Motor rewinders and small coil makers must bare the ends of enamelled copper wire before they solder or crimp them. Scraping by hand is slow and nicks the copper. They need a benchtop machine with two powered wheels that run against each other and scour the enamel off wire fed in by hand. Some ends are bent, or still joined to a coil.

The machine stands in a dry workshop at 10 to 35 °C, among fine copper dust that conducts. One person carries it from bench to bench. A local dealer must be able to replace the motor with a catalogue one.

We mill, turn, weld, bend sheet, paint and assemble. Suppliers nearby offer castings, forgings, mouldings, extrusions, springs, gears, rubber, grinding, plating and electrical fittings.

| Subject | Target or limit |
|---|---|
| Volume | 500 a year |
| Wire | round 0.2 to 1.2 mm; flat up to 20 x 5 mm |
| Bared length | adjustable, 20 to 55 mm |
| Wheels (given) | 32 mm across, 25 wide, bore 8.5; usable down to 28 across |
| Wheel surface speed | 5 to 10 m/s |
| Drag on the wire | 20 N |
| Pressure on the wire | adjustable, 10 to 25 N |
| Supply | 230 V, 50 Hz, single phase; no restart by itself after an overload trip |
| Size without cord and hose | 300 wide, 400 deep, 240 high |
| Mass | 15 kg at most |
| Extraction | takes the cuff of a 32 mm vacuum hose |
| Reach to moving parts | distances of ISO 13857 |
| Bearings | 5,000 running hours |
| Cost | 380 € to make; 45,000 € of tooling |

# The design

## What the wheels ask for

The wheels must turn in opposite directions and draw the wire in. A 32 mm wheel on a 1,400 rpm motor shaft runs at only 2.3 m/s, so the drive must step up about threefold. At 7.6 m/s, a drag of 20 N takes 152 W. The next catalogue motor gives 180 W, and 28 W remains for belt and bearings.

The harder demand is the spindles' distance. Wheels worn to 28 with a gap of 0.1 put the axes 28.1 apart; new wheels round a 5 mm wire need 37. The drive must follow 8.9 mm of movement.

## Opposite rotation at a changing distance

| Choice | Taken | Rejected, and why |
|---|---|---|
| Drive | one flat belt; its back drives the upper pulley | gears: module 1 teeth are 2.25 deep and can't follow 8.9 mm. Two motors with the wheels on their shafts: 4.7 m/s at best, at 2,800 rpm |
| Gap | upper spindle on a hinged arm | vertical slide: it lengthens the belt path by about 0.8 x 8.9 = 7 mm, more than the belt's whole fitted stretch of 6.3 |
| Motor | behind the head, shaft parallel to the spindles | in line: 128 of spindle and 239 of motor exceed 300 |
| Base | 8 mm aluminium, 1.7 kg | steel of that thickness adds 3.2 kg and makes 15.2 |

The belt, 20 x 1.2, runs from a 74 mm motor pulley over an idler on the arm, behind the upper pulley and round the lower one. Both spindle pulleys are 22 across. Measured at mid-belt, the ratio is 75.2/23.2, which gives about 4,540 rpm.

The hinge sits 71 behind and 17.5 above the lower spindle. There the strand from the motor pulls the arm at a lever of about 50 mm, and the strand to the lower pulley pulls it the other way at 49. The belt's length therefore hardly changes as the arm swings; I estimate under 0.1%, still to be tested.

## Room for worn wheels

The spindle bearings are 10 x 22 x 6. The next series, 26 across, would need bosses that collide before the wheels are worn out. A 22 mm seat in a 25.5 mm boss leaves 1.7 between the bosses at 27.2 centres. The castings' noses are milled to 13 from each axis, and meet at centres of about 26.8. Wheels can thus be used down to 27.

The belt pulls the lower pulley with 110 N, 26 outside the outer bearing. With bearings 42 apart, that bearing carries 110 x 68/42 = 178 N. Bending there is 2,860 N mm, or 29 MPa on a 10 mm shaft. Doubled for the bearing's press fit it is 58, against some 250 that C45 steel stands in rotating bending.

Work would unscrew one wheel nut if both threads had the same hand, so the lower M8 is left-handed.

## Gap, pressure and length

An M6 screw at 45 degrees points at the upper spindle and props the arm. It opens the gap to 6.9, and a lock nut holds it. Thicker wire lifts the arm against a spring.

The spring has 1.6 wire, four working coils and a rate of 1.5 N/mm. Compressed by 18, it gives 27 N. It acts 41 from the hinge and the wheels 71, so about 16 N reaches the wire. An M8 knob adds 1.1 N a turn; its stud bottoms at 31 N.

The length stop slides 47 along the clear side plate. Its face stands 16.5 to 63.5 behind the nip, and at the short end clears a new wheel by 0.5. A second slot, open at the front, lets bent wires stand out sideways. Both slots are 6 wide, for which ISO 13857 asks for 10, and the spindles end 10.5 behind the plate's outer face; slots of 8 would ask for 20. The stop's clamp stud is an M4, as an M5 would leave only 0.45 of the tongue on each side.

The wheel guards are fixed, with a feed opening of 6 between them. Its lips stand 10 before the hood, which puts the wheels about 11 behind them; lips 7 further back would leave 5, where 10 is asked. Welded plates close the guards' ends, but for a slot of 6 on the right that leads bent wires into the side plate's. The price is reach: a coil's ends must stand out 29.5 before the nip.

## Conducting dust and mains voltage

A hood encloses the wheels. Three slots, 8 x 24, lead from just above its trough to an upright spigot for the hose, between hood and motor. They lie 69.5 behind the wheels, where ISO 13857 asks for 20.

The switch box on the motor has a foam gasket below and a sponge cord round its lid. The toggle breaks both poles. The motor is ordered with a self-holding thermal protector, which stays open until the toggle is switched off. Frame, toggle and base are earthed.

## Pieces at 500 a year

The cost limits decide against die casting the head. Sand patterns are cheap, and only working faces are milled. Moulds are kept for three pieces whose thin walls and hollow forms would be slow to machine.

| Pieces | Material | Process, and what it asks of the shape |
|---|---|---|
| Housing, arm, hood | aluminium A356 | sand casting: flat backs, 1 degree of draft, 2 mm of stock |
| Base | aluminium 6061-T6 | laser, then milling; threads masked from powder |
| Belt guard | steel DC01, 1.5 | laser, bending, welding |
| Wheel guards | DC01 above, stainless 304 below, 1.2 | laser, bending, rolling, welding of the end plates; the wire slides on the lower one |
| Gap bracket | steel S235, 4 | laser, bending; holes near the bend drilled later |
| Spindles, idler axle, pivot pin | steel C45 | turning; spindles and pin ground |
| Spindle pulleys, idler, flanges, slingers, collar, inner and idler sleeves | steel 11SMnPb30 | turning from bar |
| Motor pulley, outer sleeves | aluminium 6061-T6 | turning; the pulley's keyway is broached |
| Side plate | polycarbonate, 6 | routing from sheet |
| Length stop | acetal | milling from a block |
| Switch box and lid | ABS V0 | moulding with draft |
| Dust outlet | PA6-GF30 | moulding with one slide |
| Box gasket | EPDM foam | steel-rule die |
| Pressure spring | spring steel | coiling |

Motor, brush wheels of crimped steel wire, bearings, belt, knobs, feet, pivot bushes, lid seal, dust plug, capacitors, switch, fuse holder, gland and fasteners are bought. The motor has IEC 71 feet and a 14 mm keyed shaft.

## Order of assembly

1. Screw the feet to the base.
2. Build the lower spindle into the housing, and upper spindle and idler into the arm.
3. Pin the arm, fit spring and screws, and bolt the head down.
4. Fit hood, dust outlet, wheels, wheel guards and side plate.
5. Set the motor down, lay the belt on, draw the motor back in its slots (4 each way) and tighten it.
6. Fit and wire the switch box, close its lid, then add the belt guard.

## Check against the brief

| Target | Verdict |
|---|---|
| Volume | suits the processes chosen; capacity to be confirmed |
| Wire | met in size: wheels 25 wide, gap to 6.9; fine wire, and 5 mm wire through openings of 6 at worn wheels, to be tested |
| Bared length | met: 16.5 to 63.5 |
| Wheels | met: usable to 27 |
| Surface speed | met: 7.6 m/s new, 6.4 at 27 across |
| Drag | to be tested: 180 W / 7.6 m/s = 23.7 N before losses |
| Pressure | missed at full drag with worn wheels, otherwise to be tested: 0 to 31 N from the spring, plus the arm's weight, less about 10 at full drag, when the motor's strand lifts the arm, and about 15 with worn wheels, which leaves some 20 of the 25 asked; a stiffer spring has to be worked out |
| Supply, restart | met after an overload trip, by the protector ordered |
| Size | met: 271 x 344 x 214, with the gap screw backed off for worn wheels; the emergency stop's box may add 56 to the depth |
| Mass | to be weighed: estimate 12 kg; grips for carrying are still to be drawn |
| Extraction | met: spigot 31.6 to 32.4; suction to be tested |
| Reach | met at the rear only while the dust slots stay within 8, and at the feed opening and both slots of the side plate only while they stay within 6. The guards' screw holes let the feed opening grow to 6.5, so pins must locate the guards, and the tolerances of all these widths must lie below those limits; missed at the gap between housing and arm, the belt and the motor's fan |
| Bearings | to be tested: about 12,000 h for the spindles and 8,000 h for the idler, from usual catalogue ratings |
| Cost | not costed, and pieces and tooling must be quoted before release; sand castings, one motor and bought fittings serve it |
| Motor replacement | met by feet and shaft; open for the switch box, as IEC 71 doesn't set the pad under it: a box off the motor has to be designed. The new motor needs a self-holding protector too |
| Workshop | 35 °C met without the fan's mesh: standard motors are rated for 40; mesh and dust to be tested, and the motor's order must name its protection |

The misses are trade-offs for a hinged arm, a simple guard and a catalogue motor, but each can hurt a finger, so none can stay. Between the noses of housing and arm a gap of 6.5 is open to the front, and grows to 12.9 as the wheels are set apart. The wheels lie about 12 from it, to the right, where ISO 13857 asks for 20 or more. It must be covered; how the cover clears the gap screw and follows the arm has to be worked out. The belt guard is open toward the head, where a finger can reach the belt. It must extend past the pulleys, which stand 6 out of it, and meet a separate wall beside head and motor, fixed before the belt goes on. How that wall fits the 2 mm between pulleys and head, and the cut-outs for the head's foot, spindles, arm and motor shaft, have to be worked out. The motor's fan runs about 4 behind grille holes 6.4 square, which ask for 15. A mesh with holes of 4 must cover them, on a replacement motor too; how it is held on cowls of other makes has to be worked out, and the motor's cooling behind it is to be tested.

Other weak spots:
- No stop keeps the wheels from touching, so the gap is set with the motor off. A second, self-locking nut on the gap screw, above the bracket, must limit how far it backs off, and be reset as the wheels wear.
- There is no emergency stop or interlock, and the machine restarts after a power cut if the toggle is left on. A two-pole no-volt switch with an emergency stop must replace the toggle, in a dust-tight box of its own at the front, as usual ones are too deep for the 24 mm under the lid; the screwed-on guards need no interlock.
- The upper key hole in the belt guard lines up only near the normal gap. Before worn wheels are changed, the gap screw must raise the arm.
- The dust outlet covers the hood's rear screw and must come off first.

I have yet to draw these changes in the model that follows. All of them hold up its release, because each keeps hands from moving parts, or the wheels from each other, or is needed to meet the brief.

design.py (build123d, millimetres) builds the pieces and their assembly, and ends with product, the parts list, where each made piece names the folder of its shop programs. Its other words: bodies: what moves as one, the first standing still; joins: how the copies of a body hold; joints: a tree, each at 0 in the pose drawn; after: joints that move first; holds_by: the pair that keeps a setting, or hand, or load; flexible: thin and springy; stops: copies that meet at the end of a range; couples: gears, screws, belts and cables; followers: pushed along until they touch; springs: their two ends; cables: drawn only; order: each copy with the way it comes from, and how far; show: about six seconds of the product at work; comes_out: pulls right out; along: threaded on before the wire is fixed; bends: pressed aside as the other moves; yearly: how many are made in a year; spec: the ratings, loads, sizes and flows of such a product; drives: what moves each axis; tools: tool points with their payload; harnesses: wires and cables with their ends, holds and runs, cut to length; tolerances: datums, sizes and fits that matter, by piece. Part 1 of 4:

FILE: design.py
"""Benchtop double-wheel stripper for enamelled wire.

x runs along the spindles toward the fan cowl, y from the operator toward the motor, z up from the bench.
Turned pieces and standard parts are built along their own z.
"""
import math

from build123d import *


UP = (Align.CENTER, Align.CENTER, Align.MIN)
DOWN = (Align.CENTER, Align.CENTER, Align.MAX)
FORWARD, REARWARD, LEFT, RIGHT, ABOVE, BELOW = (0, -1, 0), (0, 1, 0), (-1, 0, 0), (1, 0, 0), (0, 0, 1), (0, 0, -1)
CLEAR = {3: 3.4, 4: 4.5, 5: 5.5, 6: 6.6}            # clearance holes
WASHER = {4: (4.3, 9, 0.8), 5: (5.3, 10, 1), 6: (6.4, 18, 1.6)}      # ISO 7089, M6 ISO 7093: bore, outside, thickness
NUT_6 = (6, 10, 5.2)                                # ISO 4032 and DIN 557: thread, across flats, height
END_WASHER = (4.3, 12, 1.6)                         # DIN 7349
SERRATED = {4: (4.3, 8, 0.5), 6: (6.4, 11, 0.7)}    # DIN 6798 A, pressed flat
SPRING_WASHER = {4: (4.3, 9, 0.5), 5: (5.1, 9.2, 1.2)}      # M4 DIN 137, M5 DIN 127 B, pressed flat
CONICAL_WASHER = (4.3, 9, 1)                        # DIN 6796, pressed flat
DRAFT, POCKET_DRAFT = 1, 1.5                        # castings and mouldings, degrees
STOCK, CAST_FILLET = 2, 3                           # on a casting's machined faces; in its inside corners

# ---- Base
FOOT_D, FOOT_H, FOOT_INSET = 18, 10, 11
FOOT_EDGE, FOOT_GROOVE = 2, 0.5
FOOT_POCKET, FOOT_FLOOR = 10, 3.5                   # for the screw's head, and under it
FOOT_THREAD = 6.8                                   # depth of the blind holes
BASE_W, BASE_D, BASE_T = 245, 330, 8
BASE_CUT, BASE_R, BASE_EDGE = 45, 5, 1              # both right corners are cut
DECK = FOOT_H + BASE_T
FEET = [(x, y) for x, inset in ((FOOT_INSET, FOOT_INSET), (166, FOOT_INSET), (BASE_W - FOOT_INSET, BASE_CUT + FOOT_INSET))
        for y in (inset, BASE_D - inset)]
SPARE_HOLES = [(131, 6), (189, 23), (189, 104), (224, 104)]      # M4, for a wire rest
SPARE_SINK = 5.2                                    # their mouths are countersunk

# ---- Belt guard
GUARD_X, GUARD_W, GUARD_T = 0, 50, 1.5
GUARD_FRONT = 26.5
GUARD_L = BASE_D - 2 * GUARD_FRONT
GUARD_H, GUARD_FALL, GUARD_R = 156, 2.5, 30         # height over the front face; the top falls rearward, degrees
GUARD_TAB, GUARD_TAB_HOLE, GUARD_BEND = 15, 9.5, 1.5
KEY_HOLE = 8                                        # in the plate, in line with each spindle
GUARD_SCREWS = [(GUARD_X + GUARD_W / 2, y) for y in (GUARD_FRONT - GUARD_TAB_HOLE, GUARD_FRONT + GUARD_L + GUARD_TAB_HOLE)]

# ---- Head: x is counted from the castings' left face, y and z from the spindle of each
HEAD_X, HEAD_W = 58, 47
HEAD_MID = HEAD_W / 2
SPINDLE_Y, SPINDLE_H = 49, 54.5
WHEEL_D, WHEEL_W, WHEEL_BORE = 32, 25, 8.5
GAP = 0.5                                           # between the wheels, as set; the screw opens it to 6.9
CENTRES = WHEEL_D + GAP
LOWER_Z = DECK + SPINDLE_H
UPPER_Z = LOWER_Z + CENTRES
PARTING = HEAD_W + STOCK                            # both castings have flat backs; their outlines are drawn there
NOSE_R, HOUSING_FRONT = 16.5, 15.5                  # round the bearings as cast, and to the housing's milled front
NOSE_FLAT = 13                                      # where the noses face each other: the arm follows the wheels until they are worn to 27
CAST_EDGE, CAST_CORNER = 4, 6                       # on the arm's left, before that face is milled; in the outlines
BOSS_D, BOSS_END = 25.5, 53                         # the bearing bosses reach into the hood
BEARING = (10, 22, 6)                               # 6900, sealed: bore, outside, width
LIP_D, LIP_W = 19, 2
BEARING_AT = (3, BOSS_END - LIP_W - BEARING[2])
SLEEVE_L = BEARING_AT[1] - BEARING_AT[0] - BEARING[2]
SLEEVE_PLAY, SLEEVE_BAND = 0.2, 0.05                # the outer sleeve is shorter, so that pressing the rings home can't load the balls; band of both lengths
CLIP_D, CLIP_T, CLIP_GROOVE = 23, 1, 1.1            # DIN 472 groove for a 22 bore
PIVOT_Y, PIVOT_Z, PIVOT_D = 71, 17.5, 10            # from the lower spindle
PIVOT_R, LUG_W = 11, 22
CHEEK_W, CHEEK_FROM, CHEEK_Z = 16, 54, 2            # the cuts beside the lug
SHIM_D, SHIM_T, FORK_PLAY = 16, 0.5, 0.1
FORK_W = LUG_W + 2 * SHIM_T + FORK_PLAY
FORK_FROM, FORK_R = 53, 8.5
BUSH_D, BUSH_L = 14, 10
PIN_D, PIN_L = PIVOT_D - 0.03, 46
FLANGE_T, FLANGE_FRONT, FLANGE_REAR, FLANGE_LEFT, FLANGE_R = 10, -29, 96, -4, 3
HOUSING_REAR, HOUSING_TOP = PIVOT_Y + PIVOT_R, 4.5
HEEL_CUT, HEEL_UNDER = 6, 1.5                       # the cut that levels a rear foot: its width, and how far it runs into the wall
WINDOW_Y, WINDOW_Z, WINDOW_R = (16, 64), (-43, -11.5), 9      # its floor is the pressure stud's stop
HEAD_SCREWS = [(x, y) for x in (6, HEAD_W - 6) for y in (FLANGE_FRONT + 6.5, FLANGE_REAR - 6.5)]
ARM_TOP, ARM_SEAT = 27, 17                          # top of the nose, and behind it
ARM_UNDER = -12.5                                   # behind the nose
ARM_SPARE, ARM_SPARE_DEPTH = (8.5, 19), 6           # M3 in its front, for a wire guide
EAR_W, EAR_R = 11, 10.5                             # the ear that carries the idler
IDLER_Y, IDLER_Z = 3, 31                            # from the upper spindle

# ---- Spindles, pulleys and belt
PULLEY_D, PULLEY_W, PULLEY_X = 22, 30, 26
PULLEY_SCREW = 26                                   # set screw, from the pulley's left face
SHAFT_FLAT, FLAT_W = 0.5, 7                         # under a set screw: depth and width
SEAT_GRIP = (0.001, 0.004)                          # mid j5 at the pulley, which the other bearing must pass, and mid k5 at the wheel
IDLER_GRIP = 0.01                                   # M7, on the idler's turning rings
SEAT_BAND, IDLER_BAND = [-0.003, 0.003], [-0.008, 0.01]      # the limits of those fits, about the sizes as drawn
CROWN = 0.2
COLLAR_D, COLLAR_W = 13, 3                          # on the spindle
SLINGER_D, SLINGER_T = 25, 1.2
WHEEL_FLANGE_D, WHEEL_FLANGE_T = 22, 4              # thick enough to bridge the thread's relief
ARBOR_LEAD = 0.5                                    # chamfers of the arbor's end and the flanges' bores
WHEEL_X = HEAD_X + BOSS_END - LIP_W + COLLAR_W + WHEEL_FLANGE_T
NUT_X = WHEEL_X + WHEEL_W + WHEEL_FLANGE_T
SPINDLE_END = 154                                   # 10.5 behind the side plate's outer face; ISO 13857 asks 10 behind its slots of 6
SOCKET_FLATS, SOCKET_DEPTH = 5.1, 5                 # in the pulley's end: a key of 5 holds the spindle while its nut is turned
SOCKET_PILOT, SOCKET_MOUTH = (5.2, 7.5), 6.5        # the drilled hole, and the centre seat round it
WHEEL_RIDGES, WHEEL_GROOVE, WHEEL_TUFTS, TUFT_L = 16, 0.7, 48, 4
IDLER_BEARING = (8, 16, 5)                          # 688, sealed
IDLER_AT = (3, PULLEY_W - IDLER_BEARING[2] - 1)     # bearings, from the roller's left face
IDLER_SEAT = IDLER_AT[0] + IDLER_BEARING[2] + 0.3   # the left seat's floor stays clear, so that the end screw can't load the balls
AXLE_COLLAR_D, AXLE_COLLAR_W, AXLE_FLATS, AXLE_THREAD = 22, 1.5, 19, EAR_W
BELT_X, BELT_W, BELT_T = 28, 20, 1.2
BELT_L = 630                                        # inside, slack; as fitted it is stretched 1%, to about 60 N a strand
DRIVE_D, DRIVE_HUB_D = 74, 28
DRIVE_RIM, DRIVE_WEB, DISH_R = 5, 10, 2
DRIVE_SCREW, DRIVE_SCREW_SUNK = 25, 17              # the set screw: from the left face, and where its thread begins under the rim

# ---- Gap screw and pressure spring
GAP_ANGLE = 45
GAP_OFFSET = 22.5                                   # of the screw's axis, above the lower spindle: it points at the upper one
GAP_STUD, GAP_KNOB = 40, (34, 8, 18, 6)             # stud length; knob: across, thick, hub across, hub long
BRACKET_W, BRACKET_T, BRACKET_R, BRACKET_CORNER = 15, 4, 4, 1.5
BRACKET_FOOT, BRACKET_LEG, BRACKET_TAB = -37.5, 26, 22
BRACKET_HOLES = (7, 20)                             # above its lower end
STUD_Y = 30
SPRING_D, SPRING_WIRE, SPRING_FITTED, SPRING_FREE, SPRING_COILS = 24, 1.6, 40, 58, 4
SPRING_SEAT_D, SPRING_SEAT = 25, 2
SPRING_Z = UPPER_Z + ARM_SEAT - SPRING_SEAT
STUD_HOLE = 15                                      # lets the arm swing
CUP_D, CUP_H = 29, 6.5
CUP_Z = SPRING_Z + SPRING_FITTED - SPRING_SEAT
PRESS_STUD, PRESS_KNOB = 120, (40, 15, 17, 8.5)     # the stud bottoms while collar and spring still clear the lifted arm
PRESS_KNOB_Z = CUP_Z + CUP_H + 4

# ---- Hood: x from its left face, y from the spindles, z from the base
HOOD_X, HOOD_W = 107, 51.5
HOOD_FRONT, HOOD_REAR, HOOD_H, HOOD_R = -15, 86, 125, 52
HOOD_WALL, HOOD_BACK, HOOD_FLOOR, HOOD_TROUGH_R = 6, 4, 20, 20
HOOD_LIPS, HOOD_LIP_Y = (33, 112), -1               # the mouth lies between these heights
HOOD_OPENING = (39, 109, 17)                        # for the bearing bosses: lower, upper and rear edge
HOOD_FOOT_T, HOOD_FOOT, HOOD_FOOT_R = 12, 15, 1.5   # thickness, how far it stands out, corners
M4_DEPTH, M5_DEPTH = 11, 12                         # blind holes in the castings
HOOD_SCREW_X, HOOD_SCREW_OUT = 22, 8
HOOD_SCREWS = [(HOOD_SCREW_X, y) for y in (HOOD_FRONT - HOOD_SCREW_OUT, HOOD_REAR + HOOD_SCREW_OUT)]
SHIELD_W, SHIELD_T, SHIELD_R = 57.5, 1.2, 18        # the wheel guards; they reach as far right as the side plate
SHIELD_ANGLE, SHIELD_BEND, SHIELD_FLAT = 40, 2, 13  # the flat holds the lips 10 before the hood
SHIELD_HOLE, SHIELD_SCREW_X = CLEAR[4], (15, 35)
SHIELD_SHUT = 5.5                                   # the upper guard's left end plate reaches so far down across the feed opening of 6
UPPER_SHIELD = (111.9, 13, 118.5)                   # height of the bend, length of the leg, height of the screws
LOWER_SHIELD = (34.1, 14, 27)
PLATE_X, PLATE_T, PLATE_FRONT, PLATE_BOTTOM = HOOD_X + HOOD_W, 6, -14, 7
PLATE_R, PLATE_TOP_R = 3, 5                         # its lower corners; the upper one
PLATE_SCREWS = [(-7, 117.5), (-7, 14), (77, 14)]
WIRE_SLOT_Z, WIRE_SLOT_W, WIRE_SLOT_END = 73, 6, 49      # level with the feed opening
STOP_Z, STOP_SLOT_W, STOP_SLOT = 52.5, 6, (7, 65)
STOP_Y = 42                                         # the clamp stud, as set
STOP_FACE, STOP_T, STOP_W = 4, 3, 45                # the face lies behind the stud
STOP_SHOE, STOP_SHOE_T, STOP_R, STOP_HEIGHTS = (-5.5, 11), 6, 3, (-15, 26)
TONGUE_L, TONGUE_W, TONGUE_H = STOP_SHOE[1] - STOP_SHOE[0], STOP_SLOT_W - 0.1, 3.5      # as long as the shoe, so that the knob can't cock it
STOP_GUIDE, GUIDE_DEPTH = (STOP_SLOT[0], 70.5), TONGUE_H + 0.3      # the slot runs on as a groove in the plate's inner face
STOP_STUD, STOP_KNOB = 16, (24, 8, 14, 3)

# ---- Dust outlet, behind the hood: x and z as on the hood, y from its seat
OUTLET_SEAT = HOOD_REAR - 0.5                       # milled on the hood's rear wall
DUST_SLOT_W, DUST_SLOT_H, DUST_SLOT_DEPTH = 8, 24, 13      # no finger passes; ISO 13857 asks 20 behind a slot of 8, and the wheels lie 69 away
DUST_SLOT_X, DUST_Z = (11, 22, 33), 42              # just above the hood's trough
OUTLET_W, OUTLET_WALL, OUTLET_R = 41, 3, 1.5
OUTLET_SLANT = 40                                   # of its back, which leads the air to the spigot, degrees
OUTLET_UNDER, OUTLET_TOP = (DUST_Z + side * (DUST_SLOT_H / 2 + OUTLET_WALL) for side in (-1, 1))
OUTLET_EAR_W, OUTLET_EAR_T = 12, 4
OUTLET_SCREWS = [(8, OUTLET_UNDER - OUTLET_EAR_W / 2), (33, OUTLET_UNDER - OUTLET_EAR_W / 2), (26, OUTLET_TOP + OUTLET_EAR_W / 2)]
HOSE_AT = (-4, 22.5)                                # the spigot stands upright, so that the hose rises between head and motor
HOSE_D, HOSE_GRIP, HOSE_STOP = 32, 22, 0.7          # for the cuff of a vacuum hose 32: at the middle of its taper, its length, and the ledge under it
PORT_D = 28                                         # the spigot's bore
PORT_PLUG, PLUG_GRIP = (31, 1.5, 9, 2), 0.2         # flange across and thick, length and wall of its cup

# ---- Motor, IEC 71 B3: x from the shaft's shoulder, y and z from its axis
MOTOR_X, MOTOR_Y, MOTOR_H = 62, 253, 71
MOTOR_Z = DECK + MOTOR_H
MOTOR_A, MOTOR_B, MOTOR_C, MOTOR_K = 112, 90, 45, 7
MOTOR_HOLES = [(MOTOR_C + x, y) for x in (0, MOTOR_B) for y in (-MOTOR_A / 2, MOTOR_A / 2)]
MOTOR_FOOT_T, MOTOR_FOOT_EDGE, MOTOR_FOOT_END = 6, 10, 11      # thick; beside and beyond the holes
LEG_FOOT, LEG_OUTER, LEG_INNER = (38, 46), (36, -44), (28, -48)      # a leg: from and to on its foot, and where it meets the frame
NUT_GROOVE = (11.4, 3)                              # under each slot, it keeps the square nut from turning
TAKE_UP = 4                                         # the base's slots, each way
SHAFT_D, SHAFT_L = 14, 30
KEY_W, KEY_L, KEY_IN_SHAFT, KEY_IN_HUB = 5, 20, 3, 2.3
FRAME_FROM, FRAME_TO, FRAME_R, FIN_R = 29, 152, 58, 66
FIN_PITCH, FIN_FIRST, FIN_COUNT = 8.4, -43.4, 16    # on each side, degrees above the level
FIN_ROOT, FIN_TIP, FIN_RUN_OUT = 2.8, 1.4, 8
TIE_R, TIE_ANGLES = 62, (28, 152, 270)
TIE_EAR_W, TIE_EAR_T, TIE_NUT_ROOM = 7.4, 5, 4      # on the frame
DRIVE_EAR_T, FAN_EAR_T, COWL_LUG_W = 9, 10, 9       # on the end shields
SHIELD_FACE, SHIELD_FACE_R, SHIELD_EDGE = 3, 53, 7  # the drive shield's outer face
SHIELD_WALL, SHIELD_HUB_R, SHIELD_LIP_R, SPIGOT_L = 4, 21, 14, 4      # both end shields
STATOR_R, STATOR_BORE, STATOR_AT, STATOR_SLOTS = 55, 33.5, (60, 122), 24
SLOT_W = (4.4, 7.2)                                 # at the bore and at the yoke
MAIN_COIL, AUX_COIL = (40.5, 46, 51), (35, 40, 40.3)      # radii: in the slots from and to, and over the end turns
POLES, COIL_SLOTS, END_TURN = 4, (1.5, 2.5), 20     # slots from a pole's middle; length of the end turns
ROTOR_SHAFT_R, AIR_GAP = 10, 0.3
CAGE_BARS, CAGE_BAR_D, CAGE_R, CAGE_RING = 30, 4.4, 30.3, (22, 32.8, 8)      # end rings: radii and length
START_PLATE, START_PLATE_T = (11, 26, 40), 2        # the centrifugal switch: its plate's hole, rim and tab
CONTACT_Y, CONTACT_D, CONTACT_H, LEAF_T = 24, 4, 1.25, 0.5
GOVERNOR_AT, GOVERNOR_R, SLEEVE_R = 44, 25, 13
YOKE_HOLE_R, YOKE_R = ROTOR_SHAFT_R + 4, 19         # it is live, and keeps 4 of air to the shaft
START_LEADS = (-8.5, 6)                             # where the leads meet the contacts' tags
FINGER_AT, FINGER = GOVERNOR_AT - 8, (6, 2)         # of a weight
WEIGHT, GOVERNOR_SPRING = (4, 36, 16), (4, 15.5)    # a weight's sizes; a spring's diameter and place
GOVERNOR_WIRE = 0.5
LEAD_D, LOOM_D, LEAD_POCKET, PROTECTOR = 2, 3.6, 5, (8, 3.6, 15)
MOTOR_BEARING, MOTOR_BEARING_AT = (15, 35, 11), (6, 148)                      # 6202
SEAL_R = MOTOR_BEARING[0] / 2 + 0.2                 # gap seals on the shaft
COWL_FROM, COWL_KNEE, COWL_END, COWL_T = 149, 191, 209, 1
COWL_R, COWL_KNEE_R, COWL_FACE_R = 69, 66.5, 43.5
COWL_TAPER, COWL_BENDS = 171, (130, 7, 4)           # where it begins to narrow; radii there, at the knee, and round the face
GRILLE_R, GRILLE_SUNK, GRILLE_HUB_R, GRILLE_EYE = 38, 1, 11, 7
GRILLE_ROWS, GRILLE_PITCH, GRILLE_HOLE = 8, 8.8, 6.4
COWL_SCREW_X, COWL_SCREW_ANGLES = 156, (42, 90, 138, 222, 318)
COWL_RIVET, COWL_RIVET_AT = (3, 0.8), (173, 120)    # a small painted head: across and high; along the shaft, and degrees round it
FAN_AT, FAN_L, FAN_BORE = 178, 20, 14
FAN_DISC_R, FAN_HUB_R, FAN_T = 46, 11, 2
FAN_BLADES, FAN_R, BLADE_TIP, BLADE_H = 9, 56, 16, 26      # a blade's height at its tip, and the most
FAN_CLIP = (13.4, 18.4, 1)                          # DIN 471: groove, outside, thickness
WAVE_WASHER = (28, 34.6, 0.4, 1.5)                  # behind the fan's bearing: bore, outside, thickness, fitted height
PAD_TOP, PAD_X, PAD_W = 67, (FRAME_FROM, 115), 50   # for the switch box
BOARD_X, BOARD = 62, (28, 42, 9)                    # the terminal board
POST_PITCH, POST_TAIL, POST_COLLAR, POST_H = 14, 3.5, 3.2, 10      # its M4 posts
POST_SUNK = 4                                       # their tails end so far up in the board: 6 of creepage to the frame
EARTH_D = 11                                        # the frame's three earth bosses; their tops are faced, and bare of paint
EARTH_BOSSES = ((38, 9), (106, 5))                  # on the pad, place and height: one for the supply's earth alone, one for the toggle's
PAD_THREAD = 10                                     # depth of the pad's M4 holes
FOOT_EARTH, FOOT_EARTH_H = (MOTOR_C + 40, MOTOR_A / 2 + 2), 2      # the outside one, on the rear foot
BASE_EARTH, EARTH_SPOT = (76, 322), (12, 0.3)       # the base's earth screw; its spot face, which is masked from the powder

# ---- Switch box: from the middle of its seam
BOX_X, BOX_L, BOX_HALF = 144.5, 124, 61.5
LID_WALL, BOX_WALL = 2.5, 3.5                       # the box's wall has room for the seal's groove
BOX_CORNER, BOX_EDGE, BOX_RIM, BOX_CREASE = 4, 2, 1.2, 0.8      # radii: upright corners, long edges, ends, and where two forms meet
ROOM_EDGE, ROOM_RIM, PILLAR_ROOT = 1.2, 0.7, 1.2    # inside: long edges, ends, and beside the pillars
GASKET_T, GASKET_R = 1.5, 3                         # between the motor's pad and the box
STAND_D, STAND_H = 9, 1                             # the box stands on these, which squeezes the gasket by a third
BOX_SLEEVE = (4.3, 6, BOX_WALL + STAND_H)           # steel, in each of them: it bears the screw's force in place of the ABS
BAY_INNER, BAY_TOP, BAY_BOTTOM = 24.5, 27, -17
BAY_Y = (BOX_HALF + BAY_INNER) / 2
LID_SIDES, BOX_SIDES = ((3, 6.5), (14, 10)), ((6, 9), (3.5, 9))      # of a bay, outer and inner: upright height, and how far they then lean in
PAST_SEAM = 5                                       # how far a half's section is drawn beyond the seam
SEAL_D, SEAL_GROOVE = 2, (1.6, 2.5)                 # sponge cord, and its groove in the box's rim: wide and deep
SEAL_TONGUE = (1, 1.2)                              # on the lid; it squeezes the cord by 35% when the rims meet
SEAL_CORNER, SEAL_BEND = 7.5, 2                     # the seal passes inside the screws, so far from the walls' outside
BOX_DECK, BOX_FLOOR, BOX_RECESS = 24, -6.3, 38.5
BOX_Z = MOTOR_Z + PAD_TOP + STAND_H - BOX_FLOOR
ROOT_R = 0.6                                        # inside corners at the ribs and in the seal's groove
POST_W, POST_TOP, POST_SEAT = 8.5, 20.5, 18.5        # the screws' heads sit in the tops of the lid's corner posts
LID_HEAD, LID_HOLE, LID_NECK, LID_CORE = 5.8, 3.3, 2.2, 5      # in the lid's posts: recess, hole, its length, and the core under it
LID_PILLAR, BOX_PILLAR = (SEAL_CORNER + wall - BOX_WALL / 2 for wall in (LID_WALL, BOX_WALL))      # round the screws, inside, from the corner
PILOT_D, PILOT_FLOOR = 2.4, 1.5                     # blind, for screws of 2.9
BOX_POSTS = [(sx * (BOX_L - POST_W) / 2, sy * (BOX_HALF - POST_W / 2)) for sx in (-1, 1) for sy in (-1, 1)]
PAD_SCREWS = [(x, y) for x in (41, 106) for y in (-16, 16)]                  # on the motor
CAP_D, CAP_L, CAP_X, CAP_Z = 30, 60, -8, 4          # capacitors
CAP_PAD = (40, 12, 8)                               # foam in the lid, which presses each can into its saddles
SADDLES, SADDLE_MOUTH, RIB_T = (CAP_X + 10, CAP_X + CAP_L - 10), 8, 1.3
SWITCH_X, SWITCH_HOLE, TOGGLE_LEAN = 12, 12.2, 12
SWITCH_BUSH, TOGGLE_PIVOT, TOGGLE_L = 9, 5, 22      # above the lid
SWITCH_BODY = (18, 28, 14)
SWITCH_TAG, TAG_PITCH, TAG_Z = (4.8, 4, 0.8), 10, -13      # a solder tag at each end of both poles
EARTH_TAG_D, EARTH_TAG_T = 17, 0.5                  # the washer that earths its bush, under the lid
EARTH_TAG_L, EARTH_TAG_DROP = 16, 2.5               # from the bush's axis; how far it is cranked down
LEGEND = (20, 30, 0.6)
FUSE, FUSE_Y, FUSE_Z = (5.2, 20), 42, 12            # in the left wall of the rear bay
FUSE_HEAD, FUSE_NECK, FUSE_BODY = (15, 3), (12, 9), (10.5, 25)      # its holder: diameters, and lengths from the wall's outside
FUSE_CAP, FUSE_AT_CAP, FUSE_HOLE = (9, 9), -2, 12.2      # the cap's thread and length; where the fuse ends in it
FUSE_TAIL, FUSE_TAG = (7, 18), (0.5, 3, 4)          # its narrow end: diameter, and where it begins; a solder tag
FUSE_TAGS = [(0, 0, -FUSE_BODY[1]), (FUSE_BODY[0] / 2 - 0.5, 0, -FUSE_TAIL[1])]      # roots of the end tag and the side one
GLAND_Z, GLAND_D = 11.5, 16                         # M16 x 1.5
GLAND_WALL, GLAND_PAD = 4.4, 26                     # the pad that it clamps: thick and wide
GLAND_HOLE, GLAND_NUT = 16.2, (GLAND_D, 19, 3)      # the lid's ceiling keeps the lock nut from turning
GLAND_FLATS, GLAND_COLLAR, GLAND_CAP, GLAND_L = 19.5, 3, 15, 22
GLAND_THREAD = 8
CORD_D = 7
PLUG_D, PLUG_L, PLUG_PINS = 37, 58, (4.8, 19, 19)   # CEE 7/7; pins: across, long, apart


def polar(radius, degrees):
    return radius * math.cos(math.radians(degrees)), radius * math.sin(math.radians(degrees))


def across(x):
    """The plane square to the spindles at x; its sketches are drawn in y and z."""
    return Plane.YZ.offset(x)


def facing(at, way):
    """A place whose z points the given way."""
    return Location(Plane(origin=at, z_dir=way))


def along(x, y, z):
    """A place whose z runs along the spindles, and whose y points up."""
    return Location(Plane(origin=(x, y, z), x_dir=(0, 1, 0), z_dir=(1, 0, 0)))


def corners(sketch, *points):
    """The sketch's corners that lie nearest to the points."""
    return [min(sketch.vertices(), key=lambda v: math.dist((v.X, v.Y), p)) for p in points]


def rims(part, radius):
    """The part's circular edges of that radius."""
    return [e for e in part.edges().filter_by(GeomType.CIRCLE) if abs(e.radius - radius) < 0.001]


def turned(outline):
    """A solid of revolution about z, from (radius, z) corners."""
    with BuildPart() as piece:
        with BuildSketch(Plane.XZ):
            Polygon(*outline, align=None)
        revolve(axis=Axis.Z)
    return piece.part


def ring(bore, outside, length, edge=0):
    with BuildPart() as piece:
        Cylinder(outside / 2, length, align=UP)
        Cylinder(bore / 2, length, align=UP, mode=Mode.SUBTRACT)
        if edge:
            chamfer(rims(piece, outside / 2), edge)
    return piece.part


def tapered(plan, start, end, draft=DRAFT):
    """A form that has that plan at z = start, and narrows toward the end."""
    with BuildPart() as form:
        extrude(plan, amount=abs(end - start), dir=ABOVE, taper=draft)
        if end < start:
            mirror(about=Plane.XY, mode=Mode.REPLACE)
    return Pos(0, 0, start) * form.part


def drafted(outline, start, end, draft=DRAFT):
    """The same along the spindles, from an outline in y and z."""
    return across(0) * tapered(outline, start, end, draft)


def beyond(point, way):
    """All that lies on that side of a milled face."""
    return facing(point, way) * Solid.make_cylinder(200, 50)


def drill(places, diameter, depth):
    """Flat-bottomed holes that go in against each place's z."""
    return [place * Solid.make_cylinder(diameter / 2, depth, Plane.XY.offset(-depth)) for place in places]


# ======================================================================== base and belt guard

MOTOR_BOLTS = [(MOTOR_X + x, MOTOR_Y + y) for x, y in MOTOR_HOLES]
HEAD_BOLTS = [(HEAD_X + x, SPINDLE_Y + y) for x, y in HEAD_SCREWS]
HOOD_BOLTS = [(HOOD_X + x, SPINDLE_Y + y) for x, y in HOOD_SCREWS]


def base_plan():
    with BuildSketch() as plan:
        Polygon((0, 0), (BASE_W - BASE_CUT, 0), (BASE_W, BASE_CUT), (BASE_W, BASE_D - BASE_CUT), (BASE_W - BASE_CUT, BASE_D), (0, BASE_D), align=None)
        fillet(plan.vertices(), BASE_R)
        with Locations(*MOTOR_BOLTS):                                                   # IEC 71 base, slotted to tension the belt
            SlotCenterToCenter(2 * TAKE_UP, MOTOR_K, rotation=90, mode=Mode.SUBTRACT)
    return plan.sketch


def nut_grooves():
    with BuildSketch() as grooves:
        with Locations(*MOTOR_BOLTS):
            SlotCenterToCenter(2 * TAKE_UP + 6, NUT_GROOVE[0], rotation=90)
    return grooves.sketch


def make_base():
    """Origin: front left corner of the underside."""
    with BuildPart() as base:
        extrude(base_plan(), amount=BASE_T)
        fillet(base.faces().sort_by(Axis.Z)[-1].outer_wire().edges(), BASE_EDGE)
        extrude(nut_grooves(), amount=NUT_GROOVE[1], mode=Mode.SUBTRACT)
        with Locations(*[(x, y, BASE_T) for x, y in SPARE_HOLES]):                      # M4
            CounterSinkHole(2, SPARE_SINK / 2, counter_sink_angle=90)
        with Locations(*GUARD_SCREWS, BASE_EARTH):                                      # M4
            Hole(2)
        add(drill([Pos(*BASE_EARTH, BASE_T)], *EARTH_SPOT), mode=Mode.SUBTRACT)         # bare metal under the earth strap
        with Locations(*HEAD_BOLTS, *HOOD_BOLTS):                                       # M5
            Hole(2.5)
        with Locations(*FEET):                                                          # M4, blind
            Cylinder(2, FOOT_THREAD, align=UP, mode=Mode.SUBTRACT)
    return base.part


def make_foot():
    with BuildPart() as foot:
        Cylinder(FOOT_D / 2, FOOT_H, align=UP)
        fillet(foot.edges().sort_by(Axis.Z)[0], FOOT_EDGE)
        with Locations((0, 0, FOOT_H / 2)):
            Torus(FOOT_D / 2, FOOT_GROOVE, mode=Mode.SUBTRACT)
        Cylinder(FOOT_POCKET / 2, FOOT_H - FOOT_FLOOR, align=UP, mode=Mode.SUBTRACT)
        Cylinder(WASHER[4][0] / 2, FOOT_H, align=UP, mode=Mode.SUBTRACT)
    return foot.part


def guard_outline(inset):
    """The belt guard's side, from the foot of its front face."""
    slope, drop = math.tan(math.radians(GUARD_FALL)), inset / math.cos(math.radians(GUARD_FALL))
    with BuildSketch() as side:
        Polygon((inset, 0), (GUARD_L - inset, 0), (GUARD_L - inset, GUARD_H - drop - (GUARD_L - inset) * slope),
                (inset, GUARD_H - drop - inset * slope), align=None)
        fillet(side.vertices().sort_by(Axis.Y)[-2:], GUARD_R - inset)
    return side.sketch


def guard_plate_outline():
    outline = guard_outline(GUARD_T)
    with BuildSketch() as side:
        add(outline)
        with Locations(*[(SPINDLE_Y - GUARD_FRONT, z - DECK) for z in (LOWER_Z, UPPER_Z)]):
            Circle(KEY_HOLE / 2, mode=Mode.SUBTRACT)
    return side.sketch


def make_guard_plate():
    """Sits inside the rim, flush with its left edge."""
    with BuildPart() as plate:
        with BuildSketch(across(0)):
            add(guard_plate_outline())
        extrude(amount=GUARD_T)
    return plate.part


def make_guard_rim():
    """One strip: tab, front, top, rear, tab. The guard is open toward the head, where a finger can reach the belt."""
    with BuildPart() as rim:
        with BuildSketch(across(0)) as strip:
            add(guard_outline(0))
            add(guard_outline(GUARD_T), mode=Mode.SUBTRACT)
            with Locations((-GUARD_TAB, 0), (GUARD_L, 0)):
                Rectangle(GUARD_TAB, GUARD_T, align=Align.MIN)
            fillet(corners(strip, (0, GUARD_T), (GUARD_L, GUARD_T)), GUARD_BEND)
            fillet(corners(strip, (GUARD_T, 0), (GUARD_L - GUARD_T, 0)), GUARD_BEND + GUARD_T)
        extrude(amount=GUARD_W)
        with Locations(*[(x - GUARD_X, y - GUARD_FRONT) for x, y in GUARD_SCREWS]):
            Cylinder(CLEAR[4] / 2, GUARD_T, align=UP, mode=Mode.SUBTRACT)
    return rim.part


# ======================================================================== head

def bearing_bore():
    """Housing seat for two 6900, bored from the left in one setting, with a lip and a DIN 472 groove."""
    seat, groove = BEARING[1] / 2, BEARING_AT[0] - CLIP_GROOVE
    return along(0, 0, 0) * turned([
        (0, 0), (seat + 0.4, 0), (seat, 0.4), (seat, groove), (CLIP_D / 2, groove), (CLIP_D / 2, BEARING_AT[0]), (seat, BEARING_AT[0]),
        (seat, BOSS_END - LIP_W), (LIP_D / 2, BOSS_END - LIP_W), (LIP_D / 2, BOSS_END), (0, BOSS_END)])


def bearing_boss():
    """As cast on the flat back, with stock all round."""
    r, length = BOSS_D / 2 + STOCK, BOSS_END - HEAD_W
    root = r + length * math.tan(math.radians(DRAFT))
    with BuildPart() as boss:
        with BuildSketch(Plane.XZ):
            Polygon((0, 0), (root + STOCK, 0), (root + STOCK - 0.1, 0.5), (root, STOCK + 0.5), (r, length), (0, length), align=None)
        revolve(axis=Axis.Z)
    return along(PARTING, 0, 0) * boss.part


def round_boss():
    """What is milled from the right side: its face, and all round the boss."""
    with BuildPart() as chips:
        add(beyond((HEAD_W, 0, 0), RIGHT))
        with Locations(along(HEAD_W, 0, 0)):
            Cylinder(BOSS_D / 2, BOSS_END - HEAD_W, align=UP, mode=Mode.SUBTRACT)
    return chips.part


def heel_cut(wall, top):
    """A disc cutter levels the foot behind a casting's rear wall."""
    with BuildPart() as chips:
        with Locations((0, wall - HEEL_UNDER, top)):
            Box(4 * HEAD_W, HEAD_W, HEEL_CUT, align=(Align.CENTER, Align.MIN, Align.MIN))
    return chips.part


def housing_flange():
    with BuildSketch() as plan:
        with Locations((FLANGE_LEFT, FLANGE_FRONT)):
            RectangleRounded(HEAD_W - FLANGE_LEFT, FLANGE_REAR - FLANGE_FRONT, FLANGE_R, align=Align.MIN)
    return plan.sketch


def housing_casting():
    """Body and flange are cast equally wide. Origin: lower spindle, finished left face."""
    pad, left = STOCK + 1, FLANGE_LEFT - STOCK      # stock and draft
    sole, shelf, front = -SPINDLE_H - pad, -SPINDLE_H + FLANGE_T + pad - 0.5, -HOUSING_FRONT - pad
    tangent, normal = polar(NOSE_R, 165), polar(1, 165)
    knee = (front, (NOSE_R - front * normal[0]) / normal[1])
    with BuildSketch() as side:
        Polygon((front, sole), (HOUSING_REAR, sole), (HOUSING_REAR, HOUSING_TOP), (0, HOUSING_TOP), tangent, knee, align=None)
        Circle(NOSE_R)
        with Locations((FLANGE_FRONT - pad, sole)):
            RectangleRounded(FLANGE_REAR - FLANGE_FRONT + 2 * pad, shelf - sole, STOCK, align=Align.MIN)
        fillet(corners(side, knee, (NOSE_R, HOUSING_TOP), (HOUSING_REAR, HOUSING_TOP)), CAST_CORNER)
        fillet(corners(side, (front, shelf), (HOUSING_REAR, shelf)), CAST_FILLET)
    with BuildSketch() as lug:
        with Locations((PIVOT_Y, PIVOT_Z)):
            Circle(PIVOT_R)
            Rectangle(2 * PIVOT_R, PIVOT_Z + CAST_CORNER, align=(Align.CENTER, Align.MAX))
        with Locations((PIVOT_Y, HOUSING_TOP)):
            Rectangle(PIVOT_R + CAST_FILLET + 1, CAST_CORNER, align=Align.MAX)
        fillet(corners(lug, (PIVOT_Y - PIVOT_R, HOUSING_TOP)), CAST_FILLET)
    with BuildSketch() as window:
        with Locations((WINDOW_Y[0], WINDOW_Z[0])):
            RectangleRounded(WINDOW_Y[1] - WINDOW_Y[0], WINDOW_Z[1] - WINDOW_Z[0], WINDOW_R, align=Align.MIN)
    forms = [drafted(side.sketch, PARTING, left), drafted(lug.sketch, PARTING, HEAD_MID - LUG_W / 2 - STOCK), bearing_boss()]
    plug = drafted(window.sketch, left, PARTING, POCKET_DRAFT)
    with BuildPart() as casting:
        add(forms)
        add(plug, mode=Mode.SUBTRACT)
    return casting.part


def make_housing():
    floor, shelf = -SPINDLE_H, FLANGE_T - SPINDLE_H
    casting = housing_casting()
    with BuildPart() as housing:
        add(casting)
        with BuildSketch(Plane.XY.offset(floor)):                                       # the flange is milled all round
            Circle(2 * FLANGE_REAR)
            add(housing_flange(), mode=Mode.SUBTRACT)
        extrude(amount=FLANGE_T + HEEL_CUT, mode=Mode.SUBTRACT)
        add([beyond((0, 0, floor), BELOW), round_boss(), heel_cut(HOUSING_REAR, shelf)], mode=Mode.SUBTRACT)
        with Locations((0, FLANGE_FRONT, shelf)):                                       # left face
            Box(HEAD_W, FLANGE_REAR - FLANGE_FRONT, 2 * SPINDLE_H, align=(Align.MAX, Align.MIN, Align.MIN), mode=Mode.SUBTRACT)
        with Locations((0, -HOUSING_FRONT, shelf)):                                     # front
            Box(HEAD_W, NOSE_R, 2 * SPINDLE_H, align=(Align.MIN, Align.MAX, Align.MIN), mode=Mode.SUBTRACT)
        with Locations((0, 0, NOSE_FLAT)):                                              # top of the nose
            Box(HEAD_W, 2 * NOSE_R, NOSE_R, align=(Align.MIN, Align.CENTER, Align.MIN), mode=Mode.SUBTRACT)
        with BuildSketch(Plane.XY.offset(CHEEK_Z)):
            with Locations(*[(HEAD_MID + side * (LUG_W + CHEEK_W) / 2, (CHEEK_FROM + FLANGE_REAR) / 2) for side in (-1, 1)]):
                SlotCenterToCenter(FLANGE_REAR - CHEEK_FROM, CHEEK_W, rotation=90)
        extrude(amount=SPINDLE_H, mode=Mode.SUBTRACT)
        add(bearing_bore(), mode=Mode.SUBTRACT)
        add(drill([Pos(x, y, shelf) for x, y in HEAD_SCREWS], CLEAR[5], FLANGE_T), mode=Mode.SUBTRACT)
        add(drill([along(HEAD_W, PIVOT_Y, PIVOT_Z)], PIVOT_D, HEAD_W), mode=Mode.SUBTRACT)                      # reamed
        add(drill([Pos(HEAD_MID, PIVOT_Y, PIVOT_Z + PIVOT_R)], 4, PIVOT_R), mode=Mode.SUBTRACT)                 # M4
        add(drill([Pos(HEAD_MID, STUD_Y, HOUSING_TOP)], 8, HOUSING_TOP - WINDOW_Z[1] + 3), mode=Mode.SUBTRACT)      # M8
        add(drill([facing((HEAD_MID, -HOUSING_FRONT, BRACKET_FOOT + z), FORWARD) for z in BRACKET_HOLES], 4, M4_DEPTH), mode=Mode.SUBTRACT)      # M4
    return housing.part


ARM_PIVOT = (PIVOT_Y, PIVOT_Z - CENTRES)
ARM_NOSE = NOSE_R - (PARTING - HEAD_MID) * math.tan(math.radians(DRAFT))             # where the gap screw's ball end bears


def arm_casting():
    """The ear is cast right across. Origin: upper spindle, finished left face."""
    ear_rear, ear_top, back = IDLER_Y + EAR_R, IDLER_Z + EAR_R, ARM_SEAT + 1.5
    shoulder, eye = (STUD_Y + SPRING_SEAT_D / 2 + 5, back), Vector(ARM_PIVOT) + Vector(polar(PIVOT_R, 45))
    with BuildSketch() as side:
        Polygon((-NOSE_R, 0), (0, ARM_UNDER), (PIVOT_Y, ARM_UNDER), eye, shoulder, (ear_rear, back), (ear_rear, ear_top),
                (-NOSE_R, ear_top), align=None)
        Circle(NOSE_R)
        with Locations(ARM_PIVOT):
            Circle(PIVOT_R)
        fillet(corners(side, (-NOSE_R, ear_top)), NOSE_R)
        fillet(corners(side, (ear_rear, ear_top), shoulder), EAR_R)
        fillet(corners(side, (ear_rear, back), (PIVOT_Y - PIVOT_R, ARM_UNDER), (NOSE_R, ARM_UNDER)), CAST_FILLET)
    body, boss = drafted(side.sketch, PARTING, -STOCK), bearing_boss()
    with BuildPart() as casting:
        add(body)
        fillet(casting.faces().sort_by(Axis.X)[0].edges(), CAST_EDGE)
        add(boss)
    return casting.part


def make_arm():
    casting = arm_casting()
    with BuildPart() as arm:
        add(casting)
        add([round_boss(), beyond((0, 0, 0), LEFT)], mode=Mode.SUBTRACT)
        with Locations((EAR_W, 0, ARM_TOP)):                                            # the top, beside the ear
            Box(HEAD_W, 3 * NOSE_R, NOSE_R, align=(Align.MIN, Align.CENTER, Align.MIN), mode=Mode.SUBTRACT)
        with Locations((0, 0, -NOSE_FLAT)):                                             # over the housing's nose
            Box(HEAD_W, 2 * NOSE_R, NOSE_R, align=(Align.MIN, Align.CENTER, Align.MAX), mode=Mode.SUBTRACT)
        with BuildSketch():                                                             # fork
            with Locations((HEAD_MID, FORK_FROM)):
                RectangleRounded(FORK_W, HEAD_W, FORK_R, align=(Align.CENTER, Align.MIN))
        extrude(amount=ARM_TOP, both=True, mode=Mode.SUBTRACT)
        add(bearing_bore(), mode=Mode.SUBTRACT)
        add(drill([along(HEAD_W, *ARM_PIVOT)], BUSH_D, HEAD_W), mode=Mode.SUBTRACT)     # reamed in line
        add(drill([along(EAR_W, IDLER_Y, IDLER_Z)], 8, EAR_W), mode=Mode.SUBTRACT)      # M8
        add(drill([facing((ARM_SPARE[0], -NOSE_R, ARM_SPARE[1]), FORWARD)], 3, ARM_SPARE_DEPTH), mode=Mode.SUBTRACT)
        with Locations((HEAD_MID, STUD_Y, ARM_SEAT - SPRING_SEAT)):
            Cylinder(SPRING_SEAT_D / 2, ARM_TOP, align=UP, mode=Mode.SUBTRACT)
            Cylinder(STUD_HOLE / 2, 2 * ARM_TOP, align=DOWN, mode=Mode.SUBTRACT)
    return arm.part


def make_pivot_pin():
    with BuildPart() as pin:
        Cylinder(PIN_D / 2, PIN_L, align=UP)
        chamfer(pin.edges().filter_by(GeomType.CIRCLE), 0.8)
        with Locations((PIVOT_D / 2 - SHAFT_FLAT, 0, PIN_L / 2)):                         # flat for the set screw
            Box(2, PIVOT_D, FLAT_W, align=(Align.MIN, Align.CENTER, Align.CENTER), mode=Mode.SUBTRACT)
    return pin.part


SPINDLE_L = SPINDLE_END - PULLEY_X                  # along a spindle, z is counted from the pulley's end
COLLAR_AT = HEAD_X + BOSS_END - LIP_W - PULLEY_X
SPINDLE_THREAD = NUT_X - PULLEY_X - 1               # where the arbor ends and the M8's relief begins
SEAT_D = [BEARING[0] + grip for grip in SEAT_GRIP]  # shaft seats 6900
JOURNAL_D, ARBOR_D = BEARING[0] - 0.03, WHEEL_BORE - 0.04
SEATS = [(HEAD_X + x - PULLEY_X - 1, HEAD_X + x - PULLEY_X + BEARING[2] + 1) for x in BEARING_AT]
UNDERCUT_D, UNDERCUT_W = 9.6, 1.5                   # for the grinding wheel
RELIEF_D, RELIEF_W = 6.2, 2.5                       # behind an M8
M8_LEAD, CENTRE_D = 0.9, 2.5                        # chamfer of the thread; centre holes


def spindle_shaft():
    outer, inner, journal, arbor, undercut, relief = (d / 2 for d in (*SEAT_D, JOURNAL_D, ARBOR_D, UNDERCUT_D, RELIEF_D))
    (outer_from, outer_to), (inner_from, _) = SEATS
    taper, mouth, (pilot, drilled) = math.tan(math.radians(30)), SOCKET_MOUTH / 2, (SOCKET_PILOT[0] / 2, SOCKET_PILOT[1])
    centre = CENTRE_D / 2 / taper
    with BuildPart() as spindle:
        with BuildSketch(Plane.XZ):
            Polygon((0, drilled + 0.6 * pilot), (pilot, drilled), (pilot, (mouth - pilot) / taper), (mouth, 0),
                    (journal - 0.5, 0), (journal, 0.5), (journal, outer_from), (outer, outer_from), (outer, outer_to),
                    (journal, outer_to), (journal, inner_from), (inner, inner_from), (inner, COLLAR_AT - UNDERCUT_W),
                    (undercut, COLLAR_AT - UNDERCUT_W), (undercut, COLLAR_AT), (COLLAR_D / 2, COLLAR_AT), (COLLAR_D / 2, COLLAR_AT + COLLAR_W),
                    (arbor, COLLAR_AT + COLLAR_W), (arbor, SPINDLE_THREAD - ARBOR_LEAD), (arbor - ARBOR_LEAD, SPINDLE_THREAD),
                    (relief, SPINDLE_THREAD), (relief, SPINDLE_THREAD + RELIEF_W),
                    (4, SPINDLE_THREAD + RELIEF_W), (4, SPINDLE_L - M8_LEAD), (4 - M8_LEAD, SPINDLE_L),
                    (CENTRE_D / 2, SPINDLE_L), (0, SPINDLE_L - centre), align=None)
        revolve(axis=Axis.Z)
        with BuildSketch():
            RegularPolygon(SOCKET_FLATS / 2, 6, major_radius=False, rotation=30)
        extrude(amount=SOCKET_DEPTH, mode=Mode.SUBTRACT)
        with Locations((0, BEARING[0] / 2 - SHAFT_FLAT, PULLEY_SCREW)):                 # flat for the set screw
            Box(BEARING[0], 2, FLAT_W, align=(Align.CENTER, Align.MIN, Align.CENTER), mode=Mode.SUBTRACT)
    return spindle.part


def make_upper_spindle():
    """Its M8 is right-handed, so that work tightens the nut."""
    return spindle_shaft()


def make_lower_spindle():
    """It turns the other way, so its M8 is left-handed."""
    return spindle_shaft()


def make_inner_sleeve():
    """Between the inner rings."""
    return ring(BEARING[0] + 0.2, COLLAR_D, SLEEVE_L, 0.3)


def make_outer_sleeve():
    """Between the outer rings."""
    return ring(LIP_D, BEARING[1] - 0.1, SLEEVE_L - SLEEVE_PLAY, 0.3)


def pulley_blank(diameter, crown):
    """The rim is crowned under the belt to keep it on its track."""
    r, middle = diameter / 2, BELT_X + BELT_W / 2 - PULLEY_X
    with BuildPart() as blank:
        with BuildSketch(Plane.XZ):
            Polygon((0, 0), (r - crown - 0.6, 0), (r - crown, 0.6), *([(r, middle - 4), (r, middle + 4)] if crown else []),
                    (r - crown, PULLEY_W - 1), (r - crown - 1, PULLEY_W), (0, PULLEY_W), align=None)
        revolve(axis=Axis.Z)
    return blank.part


def make_spindle_pulley():
    with BuildPart() as pulley:
        add(pulley_blank(PULLEY_D, 0))
        Hole(BEARING[0] / 2)
        add(drill([facing((0, PULLEY_D / 2, PULLEY_SCREW), (0, 1, 0))], 4, PULLEY_D / 2), mode=Mode.SUBTRACT)      # M4
    return pulley.part


def make_slinger():
    """Keeps dust from the outer bearing; the pulley presses its nose on the inner ring."""
    with BuildPart() as slinger:
        add(ring(BEARING[0] + 0.1, SLINGER_D, SLINGER_T, 0.3))
        add(ring(BEARING[0] + 0.1, COLLAR_D, HEAD_X + BEARING_AT[0] - PULLEY_X - PULLEY_W))
    return slinger.part


def make_idler():
    outside = IDLER_BEARING[1] - IDLER_GRIP
    with BuildPart() as idler:
        add(pulley_blank(PULLEY_D, CROWN))
        Hole(outside / 2 - 1)
        Cylinder(outside / 2, IDLER_SEAT, align=UP, mode=Mode.SUBTRACT)                 # housing seats 688
        with Locations((0, 0, IDLER_AT[1])):
            Cylinder(outside / 2, PULLEY_W, align=UP, mode=Mode.SUBTRACT)
    return idler.part


AXLE_FACE = HEAD_X - PULLEY_X                       # where its collar bears on the ear
AXLE_TAPPED = 10


def make_idler_axle():
    """z from the idler's left face."""
    r, shoulder, end = IDLER_BEARING[0] / 2 - 0.005, IDLER_AT[1] + IDLER_BEARING[2], IDLER_AT[0] + 0.3
    with BuildPart() as axle:
        with BuildSketch(Plane.XZ):
            Polygon((0, end), (r - 0.4, end), (r, end + 0.4), (r, shoulder), (r + 1.2, shoulder), (r + 1.2, AXLE_FACE - AXLE_COLLAR_W),
                    (AXLE_COLLAR_D / 2, AXLE_FACE - AXLE_COLLAR_W), (AXLE_COLLAR_D / 2, AXLE_FACE),
                    (RELIEF_D / 2, AXLE_FACE), (RELIEF_D / 2, AXLE_FACE + RELIEF_W), (4, AXLE_FACE + RELIEF_W),
                    (4, AXLE_FACE + AXLE_THREAD - M8_LEAD), (4 - M8_LEAD, AXLE_FACE + AXLE_THREAD), (0, AXLE_FACE + AXLE_THREAD), align=None)
        revolve(axis=Axis.Z)
        Box(AXLE_COLLAR_D, AXLE_FLATS, 3 * AXLE_FACE, mode=Mode.INTERSECT)              # flats for a thin spanner
        Cylinder(2, end + AXLE_TAPPED, align=UP, mode=Mode.SUBTRACT)                    # M4
    return axle.part

def make_idler_sleeve():
    """Between the idler's inner rings."""
    return ring(IDLER_BEARING[0] + 0.2, IDLER_BEARING[0] + 2.4, IDLER_AT[1] - IDLER_AT[0] - IDLER_BEARING[2])


def make_wheel_flange():
    """The chamfers of its bore lead it on to the arbor, and clear the radius at the spindle's collar."""
    with BuildPart() as flange:
        add(ring(WHEEL_BORE, WHEEL_FLANGE_D, WHEEL_FLANGE_T, 0.3))
        chamfer(rims(flange, WHEEL_BORE / 2), ARBOR_LEAD)
    return flange.part


def make_brush_wheel():
    """Grooved brush of crimped steel wire, pressed between two side plates."""
    r, pitch = WHEEL_D / 2, WHEEL_W / WHEEL_RIDGES
    ridges = [p for k in range(WHEEL_RIDGES) for p in ((r - WHEEL_GROOVE, k * pitch), (r, (k + 0.35) * pitch), (r, (k + 0.65) * pitch))]
    with BuildPart() as wheel:
        add(turned([(WHEEL_BORE / 2, 0), *ridges, (r - WHEEL_GROOVE, WHEEL_W), (WHEEL_BORE / 2, WHEEL_W)]))
        with BuildSketch(Plane.XY, Plane.XY.offset(WHEEL_W)):
            with PolarLocations(0, WHEEL_TUFTS):
                Polygon((r - TUFT_L, 0), (r + 0.5, -0.6), (r + 0.5, 0.6), align=None)
        extrude(amount=0.75 * pitch, both=True, mode=Mode.SUBTRACT)
    return wheel.part


BRACKET_KNEE = (-HOUSING_FRONT - BRACKET_T - BRACKET_R, BRACKET_FOOT + BRACKET_LEG)      # centre of its bend, from the lower spindle
GAP_WAY = Vector(0, *polar(1, GAP_ANGLE))
GAP_SIDE = Vector(0, *polar(1, GAP_ANGLE + 90))
TAB_UNDER = Vector(0, *BRACKET_KNEE).dot(GAP_WAY) + BRACKET_R                        # the tab's lower face, along the screw
BRACKET_THREAD = GAP_SIDE * GAP_OFFSET + GAP_WAY * (TAB_UNDER + BRACKET_T) - Vector(0, -HOUSING_FRONT, BRACKET_FOOT)      # its upper mouth, on the bracket


def gap_place(distance):
    """A place on the gap screw's axis, counted from the point nearest the lower spindle."""
    origin = Vector(HEAD_X + HEAD_MID, SPINDLE_Y, LOWER_Z) + GAP_SIDE * GAP_OFFSET + GAP_WAY * distance
    return Location(Plane(origin=origin, x_dir=(1, 0, 0), z_dir=GAP_WAY))


GAP_TIP = CENTRES * GAP_WAY.Z - math.sqrt((ARM_NOSE + 3) ** 2 - (CENTRES * GAP_SIDE.Z - GAP_OFFSET) ** 2) + 3


def make_gap_bracket():
    """Origin: middle of the lower edge that lies on the housing."""
    with BuildPart() as bracket:
        with BuildSketch(across(0)):
            with BuildLine():
                leg = Line((-BRACKET_T / 2, 0), (-BRACKET_T / 2, BRACKET_LEG))
                bend = JernArc(leg @ 1, leg % 1, BRACKET_R + BRACKET_T / 2, GAP_ANGLE)
                PolarLine(bend @ 1, BRACKET_TAB, direction=bend % 1)
            trace(line_width=BRACKET_T)
        extrude(amount=BRACKET_W / 2, both=True)
        ends = bracket.faces().filter_by(GeomType.PLANE).sort_by(SortBy.AREA)[:2]
        fillet([edge for end in ends for edge in end.edges().sort_by(SortBy.LENGTH)[:2]], BRACKET_CORNER)
        add(drill([facing((0, 0, z), (0, 1, 0)) for z in BRACKET_HOLES], CLEAR[4], BRACKET_T), mode=Mode.SUBTRACT)
        add(drill([facing(BRACKET_THREAD, GAP_WAY)], 6, BRACKET_T), mode=Mode.SUBTRACT)      # M6
    return bracket.part


def make_spring_collar():
    with BuildPart() as collar:
        add(ring(8, CUP_D, CUP_H, 0.6))                                                 # M8
        Cylinder(SPRING_SEAT_D / 2, SPRING_SEAT, align=UP, mode=Mode.SUBTRACT)
    return collar.part


def make_spring():
    return ring(SPRING_D - 2 * SPRING_WIRE, SPRING_D, SPRING_FITTED)


# ======================================================================== hood, wheel guards, side plate and stop

def hood_outline(front, rear, bottom, top, radius, corner):
    """The D that hood and side plate share."""
    with BuildSketch() as side:
        with Locations((front, bottom)):
            Rectangle(rear - front, top - bottom, align=Align.MIN)
        fillet(corners(side, (rear, top)), radius)
        if corner:
            fillet(corners(side, (rear, bottom)), corner)
    return side.sketch


def hood_foot():
    with BuildSketch() as plan:
        with Locations((0, HOOD_FRONT - HOOD_FOOT)):
            RectangleRounded(HOOD_W, HOOD_REAR - HOOD_FRONT + 2 * HOOD_FOOT, HOOD_FOOT_R, align=Align.MIN)
    return plan.sketch
